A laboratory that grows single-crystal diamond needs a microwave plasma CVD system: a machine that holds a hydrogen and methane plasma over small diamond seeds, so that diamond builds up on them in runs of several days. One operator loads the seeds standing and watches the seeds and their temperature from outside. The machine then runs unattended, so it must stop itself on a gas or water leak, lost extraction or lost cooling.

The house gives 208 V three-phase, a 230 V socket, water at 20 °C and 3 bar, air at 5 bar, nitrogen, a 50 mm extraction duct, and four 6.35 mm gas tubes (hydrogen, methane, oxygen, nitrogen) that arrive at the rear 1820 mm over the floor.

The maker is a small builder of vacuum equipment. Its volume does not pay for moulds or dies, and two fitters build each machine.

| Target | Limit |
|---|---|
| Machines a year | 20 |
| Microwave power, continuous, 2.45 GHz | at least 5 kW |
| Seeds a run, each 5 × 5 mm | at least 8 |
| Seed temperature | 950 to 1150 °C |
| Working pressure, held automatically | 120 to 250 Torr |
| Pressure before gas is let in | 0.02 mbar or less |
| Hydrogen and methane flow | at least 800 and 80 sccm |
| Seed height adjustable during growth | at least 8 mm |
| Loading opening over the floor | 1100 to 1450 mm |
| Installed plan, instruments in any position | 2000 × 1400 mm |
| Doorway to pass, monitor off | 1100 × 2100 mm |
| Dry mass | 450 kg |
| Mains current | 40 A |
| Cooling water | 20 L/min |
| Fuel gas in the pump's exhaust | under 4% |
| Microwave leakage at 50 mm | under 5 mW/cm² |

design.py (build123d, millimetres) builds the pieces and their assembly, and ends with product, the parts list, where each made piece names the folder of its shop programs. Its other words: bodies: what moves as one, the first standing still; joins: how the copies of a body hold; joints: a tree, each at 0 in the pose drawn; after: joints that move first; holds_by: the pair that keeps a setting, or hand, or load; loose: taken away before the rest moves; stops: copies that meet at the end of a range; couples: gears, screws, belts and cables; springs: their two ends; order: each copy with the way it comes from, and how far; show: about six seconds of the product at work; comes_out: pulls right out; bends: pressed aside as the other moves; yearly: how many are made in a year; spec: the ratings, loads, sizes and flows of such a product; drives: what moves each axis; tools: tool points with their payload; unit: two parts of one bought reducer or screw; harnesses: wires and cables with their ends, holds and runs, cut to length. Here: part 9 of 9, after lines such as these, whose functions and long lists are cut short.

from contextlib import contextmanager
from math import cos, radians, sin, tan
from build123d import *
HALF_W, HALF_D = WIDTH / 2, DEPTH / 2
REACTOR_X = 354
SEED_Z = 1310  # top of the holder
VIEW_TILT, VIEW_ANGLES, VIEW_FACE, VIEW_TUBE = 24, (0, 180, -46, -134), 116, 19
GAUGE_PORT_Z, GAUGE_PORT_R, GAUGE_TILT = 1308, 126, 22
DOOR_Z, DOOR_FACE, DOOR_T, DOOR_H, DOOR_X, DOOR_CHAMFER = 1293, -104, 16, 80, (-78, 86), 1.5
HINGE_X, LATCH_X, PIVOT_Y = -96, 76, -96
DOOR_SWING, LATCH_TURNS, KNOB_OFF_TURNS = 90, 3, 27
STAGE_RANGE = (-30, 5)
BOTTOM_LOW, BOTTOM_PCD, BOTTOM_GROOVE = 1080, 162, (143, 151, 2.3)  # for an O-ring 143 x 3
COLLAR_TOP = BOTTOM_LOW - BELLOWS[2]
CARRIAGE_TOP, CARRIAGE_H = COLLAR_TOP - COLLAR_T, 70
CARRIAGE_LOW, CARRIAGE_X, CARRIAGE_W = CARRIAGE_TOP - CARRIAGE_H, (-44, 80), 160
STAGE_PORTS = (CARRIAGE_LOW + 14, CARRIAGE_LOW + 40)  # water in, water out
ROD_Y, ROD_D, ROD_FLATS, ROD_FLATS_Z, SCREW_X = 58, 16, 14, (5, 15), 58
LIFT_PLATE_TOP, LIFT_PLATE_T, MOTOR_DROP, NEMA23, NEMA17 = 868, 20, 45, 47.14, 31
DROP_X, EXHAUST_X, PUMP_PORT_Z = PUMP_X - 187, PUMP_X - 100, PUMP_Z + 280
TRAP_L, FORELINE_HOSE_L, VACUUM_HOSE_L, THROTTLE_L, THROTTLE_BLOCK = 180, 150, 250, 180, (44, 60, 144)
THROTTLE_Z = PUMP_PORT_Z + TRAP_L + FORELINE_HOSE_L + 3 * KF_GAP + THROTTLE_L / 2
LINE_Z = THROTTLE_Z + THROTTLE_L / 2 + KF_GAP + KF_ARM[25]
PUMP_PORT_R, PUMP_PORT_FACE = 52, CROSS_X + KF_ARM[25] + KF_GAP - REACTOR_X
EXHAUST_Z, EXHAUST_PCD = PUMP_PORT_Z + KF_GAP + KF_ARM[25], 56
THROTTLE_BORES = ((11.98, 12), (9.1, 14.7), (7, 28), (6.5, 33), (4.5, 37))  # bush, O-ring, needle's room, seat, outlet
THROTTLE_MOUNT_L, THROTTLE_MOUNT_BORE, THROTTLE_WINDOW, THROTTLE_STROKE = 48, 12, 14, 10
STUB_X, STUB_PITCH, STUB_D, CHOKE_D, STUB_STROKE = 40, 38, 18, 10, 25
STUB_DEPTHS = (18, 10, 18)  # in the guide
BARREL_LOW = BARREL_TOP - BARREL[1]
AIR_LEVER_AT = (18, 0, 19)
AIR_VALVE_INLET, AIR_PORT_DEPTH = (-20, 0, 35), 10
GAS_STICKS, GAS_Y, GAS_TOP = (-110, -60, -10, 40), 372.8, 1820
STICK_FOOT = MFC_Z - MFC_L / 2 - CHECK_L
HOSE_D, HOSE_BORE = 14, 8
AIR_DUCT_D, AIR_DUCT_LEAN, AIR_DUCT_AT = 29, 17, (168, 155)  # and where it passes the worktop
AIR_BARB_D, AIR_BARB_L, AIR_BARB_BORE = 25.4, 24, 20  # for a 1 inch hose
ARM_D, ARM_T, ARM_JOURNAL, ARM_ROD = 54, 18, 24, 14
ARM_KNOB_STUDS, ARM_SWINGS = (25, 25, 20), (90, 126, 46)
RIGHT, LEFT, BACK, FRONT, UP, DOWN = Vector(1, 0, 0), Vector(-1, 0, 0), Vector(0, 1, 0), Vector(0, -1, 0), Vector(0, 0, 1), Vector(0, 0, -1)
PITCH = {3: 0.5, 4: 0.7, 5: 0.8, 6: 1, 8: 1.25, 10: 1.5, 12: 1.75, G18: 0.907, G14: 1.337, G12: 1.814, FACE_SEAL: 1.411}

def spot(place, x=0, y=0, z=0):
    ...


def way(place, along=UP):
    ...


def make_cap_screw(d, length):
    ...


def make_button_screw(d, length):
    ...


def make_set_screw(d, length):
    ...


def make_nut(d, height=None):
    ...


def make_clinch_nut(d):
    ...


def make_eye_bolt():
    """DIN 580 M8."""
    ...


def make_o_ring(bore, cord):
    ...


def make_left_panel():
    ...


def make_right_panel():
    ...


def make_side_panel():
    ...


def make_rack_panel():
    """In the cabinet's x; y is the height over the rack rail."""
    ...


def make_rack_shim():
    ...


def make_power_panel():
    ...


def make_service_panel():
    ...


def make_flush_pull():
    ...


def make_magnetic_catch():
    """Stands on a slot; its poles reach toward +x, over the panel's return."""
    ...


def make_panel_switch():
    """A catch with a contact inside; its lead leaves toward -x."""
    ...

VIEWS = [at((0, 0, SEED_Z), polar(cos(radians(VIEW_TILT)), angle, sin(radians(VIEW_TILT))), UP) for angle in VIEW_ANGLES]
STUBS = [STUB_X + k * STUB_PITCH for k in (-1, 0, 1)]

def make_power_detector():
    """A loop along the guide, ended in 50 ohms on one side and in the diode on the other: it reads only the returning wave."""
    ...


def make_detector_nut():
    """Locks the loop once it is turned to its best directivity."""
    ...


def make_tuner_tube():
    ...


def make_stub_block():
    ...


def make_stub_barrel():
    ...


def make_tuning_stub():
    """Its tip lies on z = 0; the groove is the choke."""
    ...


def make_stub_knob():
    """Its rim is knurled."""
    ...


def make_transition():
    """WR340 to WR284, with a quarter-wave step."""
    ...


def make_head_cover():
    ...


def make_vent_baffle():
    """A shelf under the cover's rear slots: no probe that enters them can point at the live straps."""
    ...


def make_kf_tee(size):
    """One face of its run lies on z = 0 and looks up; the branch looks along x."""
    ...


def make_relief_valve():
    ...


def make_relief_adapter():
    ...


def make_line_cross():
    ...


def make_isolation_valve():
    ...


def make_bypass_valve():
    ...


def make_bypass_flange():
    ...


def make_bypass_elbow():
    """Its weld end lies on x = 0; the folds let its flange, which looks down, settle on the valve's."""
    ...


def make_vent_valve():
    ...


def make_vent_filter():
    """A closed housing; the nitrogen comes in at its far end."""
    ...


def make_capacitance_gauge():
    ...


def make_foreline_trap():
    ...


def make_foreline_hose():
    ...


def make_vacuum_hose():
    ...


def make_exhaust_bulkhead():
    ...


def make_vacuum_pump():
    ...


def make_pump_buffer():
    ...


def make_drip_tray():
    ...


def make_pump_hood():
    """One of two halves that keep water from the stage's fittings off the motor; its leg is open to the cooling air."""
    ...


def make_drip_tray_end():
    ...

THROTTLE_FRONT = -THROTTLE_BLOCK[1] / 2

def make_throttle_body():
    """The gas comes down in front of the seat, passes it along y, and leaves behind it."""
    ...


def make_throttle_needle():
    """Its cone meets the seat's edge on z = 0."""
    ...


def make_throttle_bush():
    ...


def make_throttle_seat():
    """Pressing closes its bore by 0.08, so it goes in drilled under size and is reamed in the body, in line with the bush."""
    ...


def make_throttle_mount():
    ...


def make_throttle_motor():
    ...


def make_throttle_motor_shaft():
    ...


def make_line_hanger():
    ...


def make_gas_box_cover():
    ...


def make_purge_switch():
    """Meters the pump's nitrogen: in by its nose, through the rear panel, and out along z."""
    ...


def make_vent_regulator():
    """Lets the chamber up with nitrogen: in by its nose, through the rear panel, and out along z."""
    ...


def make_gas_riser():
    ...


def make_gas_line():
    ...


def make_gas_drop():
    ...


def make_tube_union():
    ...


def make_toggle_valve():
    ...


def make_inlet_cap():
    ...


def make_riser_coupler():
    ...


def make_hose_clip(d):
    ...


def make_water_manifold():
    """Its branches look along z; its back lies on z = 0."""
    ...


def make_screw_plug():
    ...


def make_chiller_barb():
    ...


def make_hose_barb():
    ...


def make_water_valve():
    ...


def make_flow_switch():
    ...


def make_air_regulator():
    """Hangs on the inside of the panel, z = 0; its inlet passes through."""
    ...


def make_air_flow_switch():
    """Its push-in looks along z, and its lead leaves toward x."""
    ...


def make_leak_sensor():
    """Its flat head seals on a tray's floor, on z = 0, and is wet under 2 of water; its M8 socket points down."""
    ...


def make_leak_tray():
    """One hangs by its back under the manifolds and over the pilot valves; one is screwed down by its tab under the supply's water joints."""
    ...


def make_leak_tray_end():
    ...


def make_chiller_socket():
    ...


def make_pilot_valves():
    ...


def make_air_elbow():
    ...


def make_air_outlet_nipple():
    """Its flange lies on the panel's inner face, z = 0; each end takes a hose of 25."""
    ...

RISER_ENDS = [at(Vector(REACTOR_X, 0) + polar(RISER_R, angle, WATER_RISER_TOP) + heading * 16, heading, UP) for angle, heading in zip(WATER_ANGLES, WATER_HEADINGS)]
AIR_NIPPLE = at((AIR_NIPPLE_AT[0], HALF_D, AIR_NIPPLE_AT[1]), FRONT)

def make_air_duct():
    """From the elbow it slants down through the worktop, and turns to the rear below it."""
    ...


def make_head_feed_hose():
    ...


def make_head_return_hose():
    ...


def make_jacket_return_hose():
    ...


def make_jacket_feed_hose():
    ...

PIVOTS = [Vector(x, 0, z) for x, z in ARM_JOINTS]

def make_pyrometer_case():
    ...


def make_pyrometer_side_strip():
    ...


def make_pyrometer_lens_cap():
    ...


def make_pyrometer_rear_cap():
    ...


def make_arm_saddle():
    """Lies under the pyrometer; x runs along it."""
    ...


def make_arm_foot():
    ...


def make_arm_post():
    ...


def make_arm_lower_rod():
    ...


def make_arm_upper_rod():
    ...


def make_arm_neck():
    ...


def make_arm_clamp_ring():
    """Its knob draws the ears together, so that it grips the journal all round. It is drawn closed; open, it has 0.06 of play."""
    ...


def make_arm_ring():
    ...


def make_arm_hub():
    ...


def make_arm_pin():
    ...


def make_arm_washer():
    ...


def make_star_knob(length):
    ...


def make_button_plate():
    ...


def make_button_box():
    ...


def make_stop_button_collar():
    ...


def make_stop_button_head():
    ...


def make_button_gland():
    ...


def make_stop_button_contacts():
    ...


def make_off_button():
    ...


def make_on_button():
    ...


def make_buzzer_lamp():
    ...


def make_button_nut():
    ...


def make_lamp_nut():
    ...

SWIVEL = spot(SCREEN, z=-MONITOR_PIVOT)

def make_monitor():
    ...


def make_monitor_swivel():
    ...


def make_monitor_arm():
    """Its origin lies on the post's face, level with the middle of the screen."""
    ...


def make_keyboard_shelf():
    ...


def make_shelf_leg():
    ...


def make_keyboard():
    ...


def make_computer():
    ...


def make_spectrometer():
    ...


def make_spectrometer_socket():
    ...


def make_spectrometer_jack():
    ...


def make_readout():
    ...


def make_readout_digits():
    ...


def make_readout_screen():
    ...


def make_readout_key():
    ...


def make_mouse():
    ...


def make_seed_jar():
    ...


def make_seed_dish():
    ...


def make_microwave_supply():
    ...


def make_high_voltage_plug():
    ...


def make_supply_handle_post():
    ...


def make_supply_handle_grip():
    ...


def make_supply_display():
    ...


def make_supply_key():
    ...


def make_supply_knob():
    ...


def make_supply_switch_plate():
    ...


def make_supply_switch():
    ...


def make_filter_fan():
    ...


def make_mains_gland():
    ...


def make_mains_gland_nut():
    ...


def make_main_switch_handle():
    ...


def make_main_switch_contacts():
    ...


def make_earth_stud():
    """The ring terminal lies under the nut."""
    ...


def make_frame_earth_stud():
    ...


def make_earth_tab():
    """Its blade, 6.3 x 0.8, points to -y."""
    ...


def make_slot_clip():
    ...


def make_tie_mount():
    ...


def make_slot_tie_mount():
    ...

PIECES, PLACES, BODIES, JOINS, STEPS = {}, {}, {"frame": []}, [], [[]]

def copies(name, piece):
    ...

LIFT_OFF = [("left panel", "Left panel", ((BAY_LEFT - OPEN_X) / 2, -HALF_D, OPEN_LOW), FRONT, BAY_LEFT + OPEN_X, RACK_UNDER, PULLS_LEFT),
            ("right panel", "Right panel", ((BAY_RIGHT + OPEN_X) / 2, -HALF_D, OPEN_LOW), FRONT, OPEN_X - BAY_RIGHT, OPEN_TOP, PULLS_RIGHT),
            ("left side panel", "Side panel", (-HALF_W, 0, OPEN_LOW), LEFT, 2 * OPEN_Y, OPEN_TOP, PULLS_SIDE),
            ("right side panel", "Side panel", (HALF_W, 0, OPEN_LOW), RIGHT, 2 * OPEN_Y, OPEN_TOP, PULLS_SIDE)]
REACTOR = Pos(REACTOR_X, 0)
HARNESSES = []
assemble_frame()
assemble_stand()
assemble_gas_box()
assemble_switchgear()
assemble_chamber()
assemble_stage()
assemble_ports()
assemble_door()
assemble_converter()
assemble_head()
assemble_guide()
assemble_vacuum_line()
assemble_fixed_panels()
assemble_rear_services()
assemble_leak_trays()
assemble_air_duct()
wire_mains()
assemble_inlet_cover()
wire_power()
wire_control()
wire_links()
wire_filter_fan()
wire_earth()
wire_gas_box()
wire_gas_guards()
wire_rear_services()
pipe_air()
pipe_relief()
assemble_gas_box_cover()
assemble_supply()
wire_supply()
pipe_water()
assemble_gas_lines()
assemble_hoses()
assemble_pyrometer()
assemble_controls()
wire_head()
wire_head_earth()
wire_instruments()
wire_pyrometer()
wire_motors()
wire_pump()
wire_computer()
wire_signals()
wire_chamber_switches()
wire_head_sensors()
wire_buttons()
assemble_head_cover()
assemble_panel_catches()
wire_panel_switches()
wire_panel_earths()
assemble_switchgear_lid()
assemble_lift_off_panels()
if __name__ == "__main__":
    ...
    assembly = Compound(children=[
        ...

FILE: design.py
        *copies("Tuner tube", make_tuner_tube()),  # Tuner tube
        *copies("Stub block", make_stub_block()),  # Stub block
        *copies("Stub barrel", make_stub_barrel()),  # Stub barrel
        *copies("Tuning stub", make_tuning_stub()),  # Tuning stub
        *copies("Stub knob", make_stub_knob()),  # Stub knob
        *copies("Set screw M3x8", make_set_screw(3, 8)),  # Set screw M3x8
        *copies("Transition", make_transition()),  # Transition
        *copies("Cap screw M6x35", make_cap_screw(6, 35)),  # Cap screw M6x35
        *copies("Nut M6", make_nut(6)),  # Nut M6
        *copies("Power detector", make_power_detector()),  # Power detector
        *copies("Detector nut", make_detector_nut()),  # Detector nut
        *copies("Line cross", make_line_cross()),  # Line cross
        *copies("KF16 tee", make_kf_tee(16)),  # KF16 tee
        *copies("Relief valve", make_relief_valve()),  # Relief valve
        *copies("Capacitance gauge", make_capacitance_gauge()),  # Capacitance gauge
        *copies("Vent valve", make_vent_valve()),  # Vent valve
        *copies("Vent filter", make_vent_filter()),  # Vent filter
        *copies("Isolation valve", make_isolation_valve()),  # Isolation valve
        *copies("Throttle body", make_throttle_body()),  # Throttle body
        *copies("Throttle seat", make_throttle_seat()),  # Throttle seat
        *copies("Bypass flange", make_bypass_flange()),  # Bypass flange
        *copies("Bypass elbow", make_bypass_elbow()),  # Bypass elbow
        *copies("Bypass valve", make_bypass_valve()),  # Bypass valve
        *copies("O ring 5.5x2", make_o_ring(5.5, 2)),  # O ring 5.5x2
        *copies("Throttle bush", make_throttle_bush()),  # Throttle bush
        *copies("Throttle mount", make_throttle_mount()),  # Throttle mount
        *copies("Throttle motor shaft", make_throttle_motor_shaft()),  # Throttle motor shaft
        *copies("Throttle motor", make_throttle_motor()),  # Throttle motor
        *copies("Throttle needle", make_throttle_needle()),  # Throttle needle
        *copies("Line hanger", make_line_hanger()),  # Line hanger
        *copies("Drip tray", make_drip_tray()),  # Drip tray
        *copies("Pump hood", make_pump_hood()),  # Pump hood
        *copies("Drip tray end", make_drip_tray_end()),  # Drip tray end
        *copies("Pump buffer", make_pump_buffer()),  # Pump buffer
        *copies("Vacuum pump", make_vacuum_pump()),  # Vacuum pump
        *copies("Eye bolt", make_eye_bolt()),  # Eye bolt
        *copies("Pump screw", make_cap_screw(6, 20)),  # Pump screw
        *copies("Foreline trap", make_foreline_trap()),  # Foreline trap
        *copies("Vacuum hose", make_vacuum_hose()),  # Vacuum hose
        *copies("Foreline hose", make_foreline_hose()),  # Foreline hose
        *copies("KF25 tee", make_kf_tee(25)),  # KF25 tee
        *copies("Relief adapter", make_relief_adapter()),  # Relief adapter
        *copies("Exhaust bulkhead", make_exhaust_bulkhead()),  # Exhaust bulkhead
        *copies("Rack panel", make_rack_panel()),  # Rack panel
        *copies("Rack shim", make_rack_shim()),  # Rack shim
        *copies("Clinch nut M6", make_clinch_nut(6)),  # Clinch nut M6
        *copies("Power panel", make_power_panel()),  # Power panel
        *copies("Service panel", make_service_panel()),  # Service panel
        *copies("Water manifold", make_water_manifold()),  # Water manifold
        *copies("Screw plug", make_screw_plug()),  # Screw plug
        *copies("Chiller barb", make_chiller_barb()),  # Chiller barb
        *copies("Water valve", make_water_valve()),  # Water valve
        *copies("Hose barb", make_hose_barb()),  # Hose barb
        *copies("Flow switch", make_flow_switch()),  # Flow switch
        *copies("Air regulator", make_air_regulator()),  # Air regulator
        *copies("Air flow switch", make_air_flow_switch()),  # Air flow switch
        *copies("Purge switch", make_purge_switch()),  # Purge switch
        *copies("Vent regulator", make_vent_regulator()),  # Vent regulator
        *copies("Chiller socket", make_chiller_socket()),  # Chiller socket
        *copies("Leak sensor", make_leak_sensor()),  # Leak sensor
        *copies("Leak tray", make_leak_tray()),  # Leak tray
        *copies("Leak tray end", make_leak_tray_end()),  # Leak tray end

        *copies("Pilot valves", make_pilot_valves()),  # Pilot valves
        *copies("Filter fan", make_filter_fan()),  # Filter fan
        *copies("Mains gland", make_mains_gland()),  # Mains gland
        *copies("Mains gland nut", make_mains_gland_nut()),  # Mains gland nut
        *copies("Main switch handle", make_main_switch_handle()),  # Main switch handle
        *copies("Main switch contacts", make_main_switch_contacts()),  # Main switch contacts
        *copies("Air outlet nipple", make_air_outlet_nipple()),  # Air outlet nipple
        *copies("Air elbow", make_air_elbow()),  # Air elbow
        *copies("Air duct clip", make_hose_clip(AIR_DUCT_D)),  # Air duct clip
        *copies("Air duct", make_air_duct()),  # Air duct
        *copies("Tie mount", make_tie_mount()),  # Tie mount
        *copies("Slot tie mount", make_slot_tie_mount()),  # Slot tie mount
        *copies("Frame earth stud", make_frame_earth_stud()),  # Frame earth stud
        *copies("Earth stud", make_earth_stud()),  # Earth stud
        *copies("Gas box cover", make_gas_box_cover()),  # Gas box cover
        *copies("Microwave supply", make_microwave_supply()),  # Microwave supply
        *copies("High voltage plug", make_high_voltage_plug()),  # High voltage plug
        *copies("Supply handle post", make_supply_handle_post()),  # Supply handle post
        *copies("Supply handle grip", make_supply_handle_grip()),  # Supply handle grip
        *copies("Supply display", make_supply_display()),  # Supply display
        *copies("Supply key", make_supply_key()),  # Supply key
        *copies("Supply knob", make_supply_knob()),  # Supply knob
        *copies("Supply switch plate", make_supply_switch_plate()),  # Supply switch plate
        *copies("Supply switch", make_supply_switch()),  # Supply switch
        *copies("Gas riser", make_gas_riser()),  # Gas riser
        *copies("Inlet cap", make_inlet_cap()),  # Inlet cap
        *copies("Tube union", make_tube_union()),  # Tube union
        *copies("Toggle valve", make_toggle_valve()),  # Toggle valve
        *copies("Gas line", make_gas_line()),  # Gas line
        *copies("Gas drop", make_gas_drop()),  # Gas drop
        *copies("Riser coupler", make_riser_coupler()),  # Riser coupler
        *copies("Hose clip", make_hose_clip(HOSE_D)),  # Hose clip
        *copies("Head feed hose", make_head_feed_hose()),  # Head feed hose
        *copies("Head return hose", make_head_return_hose()),  # Head return hose
        *copies("Jacket return hose", make_jacket_return_hose()),  # Jacket return hose
        *copies("Jacket feed hose", make_jacket_feed_hose()),  # Jacket feed hose
        *copies("Arm foot", make_arm_foot()),  # Arm foot
        *copies("Arm post", make_arm_post()),  # Arm post
        *copies("Arm pin", make_arm_pin()),  # Arm pin
        *copies("Arm clamp ring", make_arm_clamp_ring()),  # Arm clamp ring
        *copies("Arm hub", make_arm_hub()),  # Arm hub
        *copies("Arm washer", make_arm_washer()),  # Arm washer
        *copies("Arm lower rod", make_arm_lower_rod()),  # Arm lower rod
        *copies("Arm ring", make_arm_ring()),  # Arm ring
        *copies("Star knob 25", make_star_knob(25)),  # Star knob 25
        *copies("Arm upper rod", make_arm_upper_rod()),  # Arm upper rod
        *copies("Star knob 20", make_star_knob(20)),  # Star knob 20
        *copies("Arm neck", make_arm_neck()),  # Arm neck
        *copies("Arm saddle", make_arm_saddle()),  # Arm saddle
        *copies("Pyrometer case", make_pyrometer_case()),  # Pyrometer case
        *copies("Pyrometer rear cap", make_pyrometer_rear_cap()),  # Pyrometer rear cap
        *copies("Pyrometer lens cap", make_pyrometer_lens_cap()),  # Pyrometer lens cap
        *copies("Pyrometer side strip", make_pyrometer_side_strip()),  # Pyrometer side strip
        *copies("Button box", make_button_box()),  # Button box
        *copies("Button gland", make_button_gland()),  # Button gland
        *copies("Monitor arm", make_monitor_arm()),  # Monitor arm
        *copies("Monitor swivel", make_monitor_swivel()),  # Monitor swivel
        *copies("Monitor", make_monitor()),  # Monitor
        *copies("Cap screw M4x10", make_cap_screw(4, 10)),  # Cap screw M4x10
        *copies("Computer", make_computer()),  # Computer
        *copies("Shelf leg", make_shelf_leg()),  # Shelf leg
        *copies("Keyboard shelf", make_keyboard_shelf()),  # Keyboard shelf
        *copies("Keyboard", make_keyboard()),  # Keyboard
        *copies("Mouse", make_mouse()),  # Mouse
        *copies("Seed jar", make_seed_jar()),  # Seed jar
        *copies("Seed dish", make_seed_dish()),  # Seed dish
        *copies("Spectrometer", make_spectrometer()),  # Spectrometer
        *copies("Spectrometer socket", make_spectrometer_socket()),  # Spectrometer socket
        *copies("Spectrometer jack", make_spectrometer_jack()),  # Spectrometer jack
        *copies("Readout", make_readout()),  # Readout
        *copies("Readout digits", make_readout_digits()),  # Readout digits
        *copies("Readout screen", make_readout_screen()),  # Readout screen
        *copies("Readout key", make_readout_key()),  # Readout key
        *copies("Slot clip", make_slot_clip()),  # Slot clip
        *copies("Button plate", make_button_plate()),  # Button plate
        *copies("Stop button collar", make_stop_button_collar()),  # Stop button collar
        *copies("Stop button head", make_stop_button_head()),  # Stop button head
        *copies("Stop button contacts", make_stop_button_contacts()),  # Stop button contacts
        *copies("Buzzer lamp", make_buzzer_lamp()),  # Buzzer lamp
        *copies("Lamp nut", make_lamp_nut()),  # Lamp nut
        *copies("Off button", make_off_button()),  # Off button
        *copies("Button nut", make_button_nut()),  # Button nut
        *copies("On button", make_on_button()),  # On button
        *copies("Head cover", make_head_cover()),  # Head cover
        *copies("Vent baffle", make_vent_baffle()),  # Vent baffle
        *copies("Button screw M3x8", make_button_screw(3, 8)),  # Button screw M3x8
        *copies("Magnetic catch", make_magnetic_catch()),  # Magnetic catch
        *copies("Panel switch", make_panel_switch()),  # Panel switch
        *copies("Left panel", make_left_panel()),  # Left panel
        *copies("Flush pull", make_flush_pull()),  # Flush pull
        *copies("Earth tab", make_earth_tab()),  # Earth tab
        *copies("Right panel", make_right_panel()),  # Right panel
        *copies("Side panel", make_side_panel()),  # Side panel
    ])

STUB_TURNS = [(-360 * depth / PITCH[8], 360 * (STUB_STROKE - depth) / PITCH[8]) for depth in STUB_DEPTHS]

product = {
    "name": "Microwave plasma CVD system",
    "yearly": 20,
    "pieces": PIECES,
    "bodies": BODIES,
    "joins": JOINS,
    "joints": [
        {"name": "stage lift", "type": "slide", "on": "frame", "moves": "stage", "at": [REACTOR_X, ROD_Y, CARRIAGE_LOW + CARRIAGE_H / 2], "axis": UP, "range": STAGE_RANGE},
        {"name": "lift screw", "type": "hinge", "on": "frame", "moves": "lift screw", "at": [REACTOR_X + SCREW_X, 0, LIFT_PLATE_TOP - 7], "axis": UP},
        {"name": "throttle", "type": "slide", "on": "frame", "moves": "throttle needle", "at": [DROP_X, THROTTLE_FRONT + THROTTLE_BORES[0][1] / 2, THROTTLE_Z], "axis": FRONT, "range": [0, THROTTLE_STROKE]},
        {"name": "door knob", "type": "screw", "on": "swing bolt", "moves": "door knob", "at": [REACTOR_X + LATCH_X, DOOR_FACE - DOOR_T, DOOR_Z], "axis": FRONT, "pitch": PITCH[6],
         "range": [0, 360 * KNOB_OFF_TURNS], "comes_out": True},
        {"name": "swing bolt", "type": "hinge", "on": "frame", "moves": "swing bolt", "at": [REACTOR_X + LATCH_X, PIVOT_Y, DOOR_Z], "axis": UP, "range": [0, 90],
         "after": {"door knob": 360 * LATCH_TURNS}, "holds_by": "hand"},
        {"name": "door", "type": "hinge", "on": "frame", "moves": "door", "at": [REACTOR_X + HINGE_X, PIVOT_Y, DOOR_Z], "axis": DOWN, "range": [0, DOOR_SWING],
         "after": {"door knob": 360 * LATCH_TURNS, "swing bolt": 90}, "holds_by": ["Door knob-1", "Door-1"]},
        *[{"name": f"stub {k}", "type": "screw", "on": "frame", "moves": f"stub {k}", "at": [x, 0, BARREL_LOW], "axis": UP, "pitch": PITCH[8], "range": turns,
           "holds_by": [f"Brake screw-{k + 3}", f"Tuning stub-{k}"]}
          for k, (x, turns) in enumerate(zip(STUBS, STUB_TURNS), 1)],
        # None of the arm's joints turns all round, as knobs and table are in the way; these are their swings away from the viewport with the others as aimed
        *[{"name": name, "type": "hinge", "on": on, "moves": moves, "at": PIVOTS[k] + FRONT * ARM_T, "axis": BACK, "range": [0, ARM_SWINGS[k]], "holds_by": ["Star knob 20-1" if k == 2 else f"Arm clamp ring-{k + 1}", f"Arm hub-{k + 1}"]}
          for k, (name, on, moves) in enumerate((("arm shoulder", "frame", "lower arm"), ("arm elbow", "lower arm", "upper arm"), ("arm wrist", "upper arm", "pyrometer")))],
        {"name": "air lever", "type": "hinge", "on": "frame", "moves": "air lever", "at": spot(PLACES["Window air valve"][0], *AIR_LEVER_AT), "axis": FRONT, "range": [0, 90],
         "holds_by": ["Window air valve-1", "Window air lever-1"]},
        {"name": "monitor swivel", "type": "hinge", "on": "frame", "moves": "monitor", "at": SWIVEL, "axis": UP, "range": [-30, 0], "holds_by": ["Monitor arm-1", "Monitor swivel-1"]},
        # Magnets hold the panels; they are lifted away as far as their earth wires allow
        *[{"name": body, "type": "slide", "on": "frame", "moves": body, "at": sill, "axis": out, "range": [0, 200], "loose": True} for body, _, sill, out, *_ in LIFT_OFF],
    ],
    "stops": [
        {"joint": "stage lift", "at": STAGE_RANGE[0], "between": ["Lift carriage-1", "Stop collar-3"]},
        {"joint": "stage lift", "at": STAGE_RANGE[1], "between": ["Lift carriage-1", "Stop collar-1"]},
        {"joint": "throttle", "at": 0, "between": ["Throttle needle-1", "Throttle bush-1"]},
        {"joint": "throttle", "at": THROTTLE_STROKE, "between": ["Nut M4-1", "Throttle motor-1"]},
        {"joint": "door", "at": 0, "between": ["Door-1", "Door throat-1"]},
        {"joint": "door", "at": DOOR_SWING, "between": ["Hinge block-1", "Door throat-1"]},
        {"joint": "swing bolt", "at": 90, "between": ["Swing bolt-1", "Door throat-1"]},
        *[{"joint": f"stub {k}", "at": end, "between": [f"{piece}-{k}", f"Stub barrel-{k}"]} for k, turns in enumerate(STUB_TURNS, 1) for end, piece in zip(turns, ("Tuning stub", "Stub knob"))],
    ],
    "couples": [{"follows": "lift screw", "drive": "stage lift", "ratio": -180, "between": ["Lead screw-1", "Lead nut-1"], "unit": True}],
    "bends": [[f"Plug contact-{k}", "Door throat-1"] for k in (1, 2)],
    "springs": [{"copy": "Stage bellows-1", "from": ["stage", [REACTOR_X, 0, COLLAR_TOP]], "to": ["frame", [REACTOR_X, 0, BOTTOM_LOW]]}],
    "drives": [
        {"joint": "stage lift", "by": ["Lift motor-1", "Lift motor shaft-1"], "rated": 600, "peak": 1100, "speed": 5, "brake": False},
        {"joint": "throttle", "by": ["Throttle motor-1", "Throttle motor shaft-1"], "rated": 100, "peak": 200, "speed": 5, "brake": False},
    ],
    "tools": [{"on": "Seed holder-1", "at": [REACTOR_X, 0, SEED_Z], "payload_kg": 0.5}],
    "harnesses": HARNESSES,
    "order": STEPS[0],
    "show": [
        {"move": {"stage lift": STAGE_RANGE[0], "door knob": 360 * LATCH_TURNS, "right panel": 200}, "seconds": 1},
        {"move": {"swing bolt": 90}, "seconds": 0.4},
        {"move": {"door": DOOR_SWING}, "seconds": 0.8},
        {"move": {"door": 0}, "seconds": 0.8},
        {"move": {"swing bolt": 0}, "seconds": 0.4},
        {"move": {"door knob": 0, "throttle": THROTTLE_STROKE}, "seconds": 0.6},
        {"move": {"stage lift": 0, "throttle": 1, "stub 1": -2880, "stub 2": 2880, "stub 3": -1440, "right panel": 0}, "seconds": 1.2},
        {"move": {"arm wrist": 12, "monitor swivel": -20}, "seconds": 0.5},
        {"move": {"arm wrist": 0, "stage lift": -5}, "seconds": 0.8},
    ],
    "spec": {
        "grams": 340000,
        "volts": 208, "watts": 11000, "mbar": 0.01, "bake_c": 120, "bar": 3, "range_c": [850, 1300],
        "vacuum": ["Chamber liner-1", "Base flange-1", "Top flange-1", "Bottom flange-1", "Door throat-1", "Door-1", "Quartz window-1", "Gas ring-1", "Gauge port-1",
                   *[f"View port-{k + 1}" for k in range(len(VIEWS))], "Stage cap-1", "Stage body-1", "Stage stem-1", "Stage bellows-1", "Bellows collar-1", "Holder spacer-1", "Seed holder-1",
                   "Door plug-1", "Throttle body-1", "Throttle needle-1", "Throttle seat-1", "Bypass flange-1"],
        "wetted": ["Manifold tube-1", "Gas manifold-1", "Gas feed tube-1", "Gas line-1", "Gas drop-1", "Gas inlet tube-1", "Gas ring-1"],
        "flows": [
            {"of": "water", "bar": 3, "in": RISER_ENDS[1].position, "out": RISER_ENDS[0].position, "bore": 4},
            {"of": "water", "bar": 3, "in": [REACTOR_X + CARRIAGE_X[0] - 20, 0, STAGE_PORTS[0]], "out": [REACTOR_X + CARRIAGE_X[0] - 20, 0, STAGE_PORTS[1]], "bore": 2.5},
            {"of": "air", "bar": 5, "in": spot(PLACES["Window air valve"][0], *AIR_VALVE_INLET) + FRONT * 2, "out": spot(AIR_NIPPLE, z=-AIR_BARB_L), "bore": 2.5},  # the pressure falls at the jet
            {"of": "hydrogen", "bar": 1, "in": [DROP_X, 0, THROTTLE_Z + THROTTLE_L / 2 - 5], "out": [DROP_X, 0, THROTTLE_Z - THROTTLE_L / 2 + 5],
             "open": {"throttle": THROTTLE_STROKE}, "shut": {"throttle": 0}, "bore": 3},  # it is drawn by the vacuum
        ],
        "meets": ["H2", "CH4", "O2", "N2", "H2 plasma"],
        "mates": [
            ["Gauge port-1", "KF25 flange", [REACTOR_X - GAUGE_PORT_R, 0, GAUGE_PORT_Z], LEFT],
            ["Pump port flange-1", "KF25 flange", [REACTOR_X + PUMP_PORT_FACE, 0, LINE_Z], LEFT],
            *[["Throttle body-1", "KF25 flange", Vector(DROP_X, 0, THROTTLE_Z) + out * THROTTLE_L / 2, out] for out in (UP, DOWN)],
            ["Exhaust bulkhead-1", "KF25 flange", [EXHAUST_X, HALF_D + 32, EXHAUST_Z], BACK],
            *[[f"View port-{k}", "CF16 flange", spot(REACTOR * view, z=VIEW_FACE), way(view)] for k, view in enumerate(VIEWS, 1)],
            ["Manifold stub-1", "face seal 1/4 male", [GAS_STICKS[0], GAS_Y, STICK_FOOT], UP],
            *[[f"Gas riser-{k}", "weld end 6.35", [x, GAS_Y + 110, GAS_TOP], BACK] for k, x in enumerate(GAS_STICKS, 1)],
        ],
    },
}
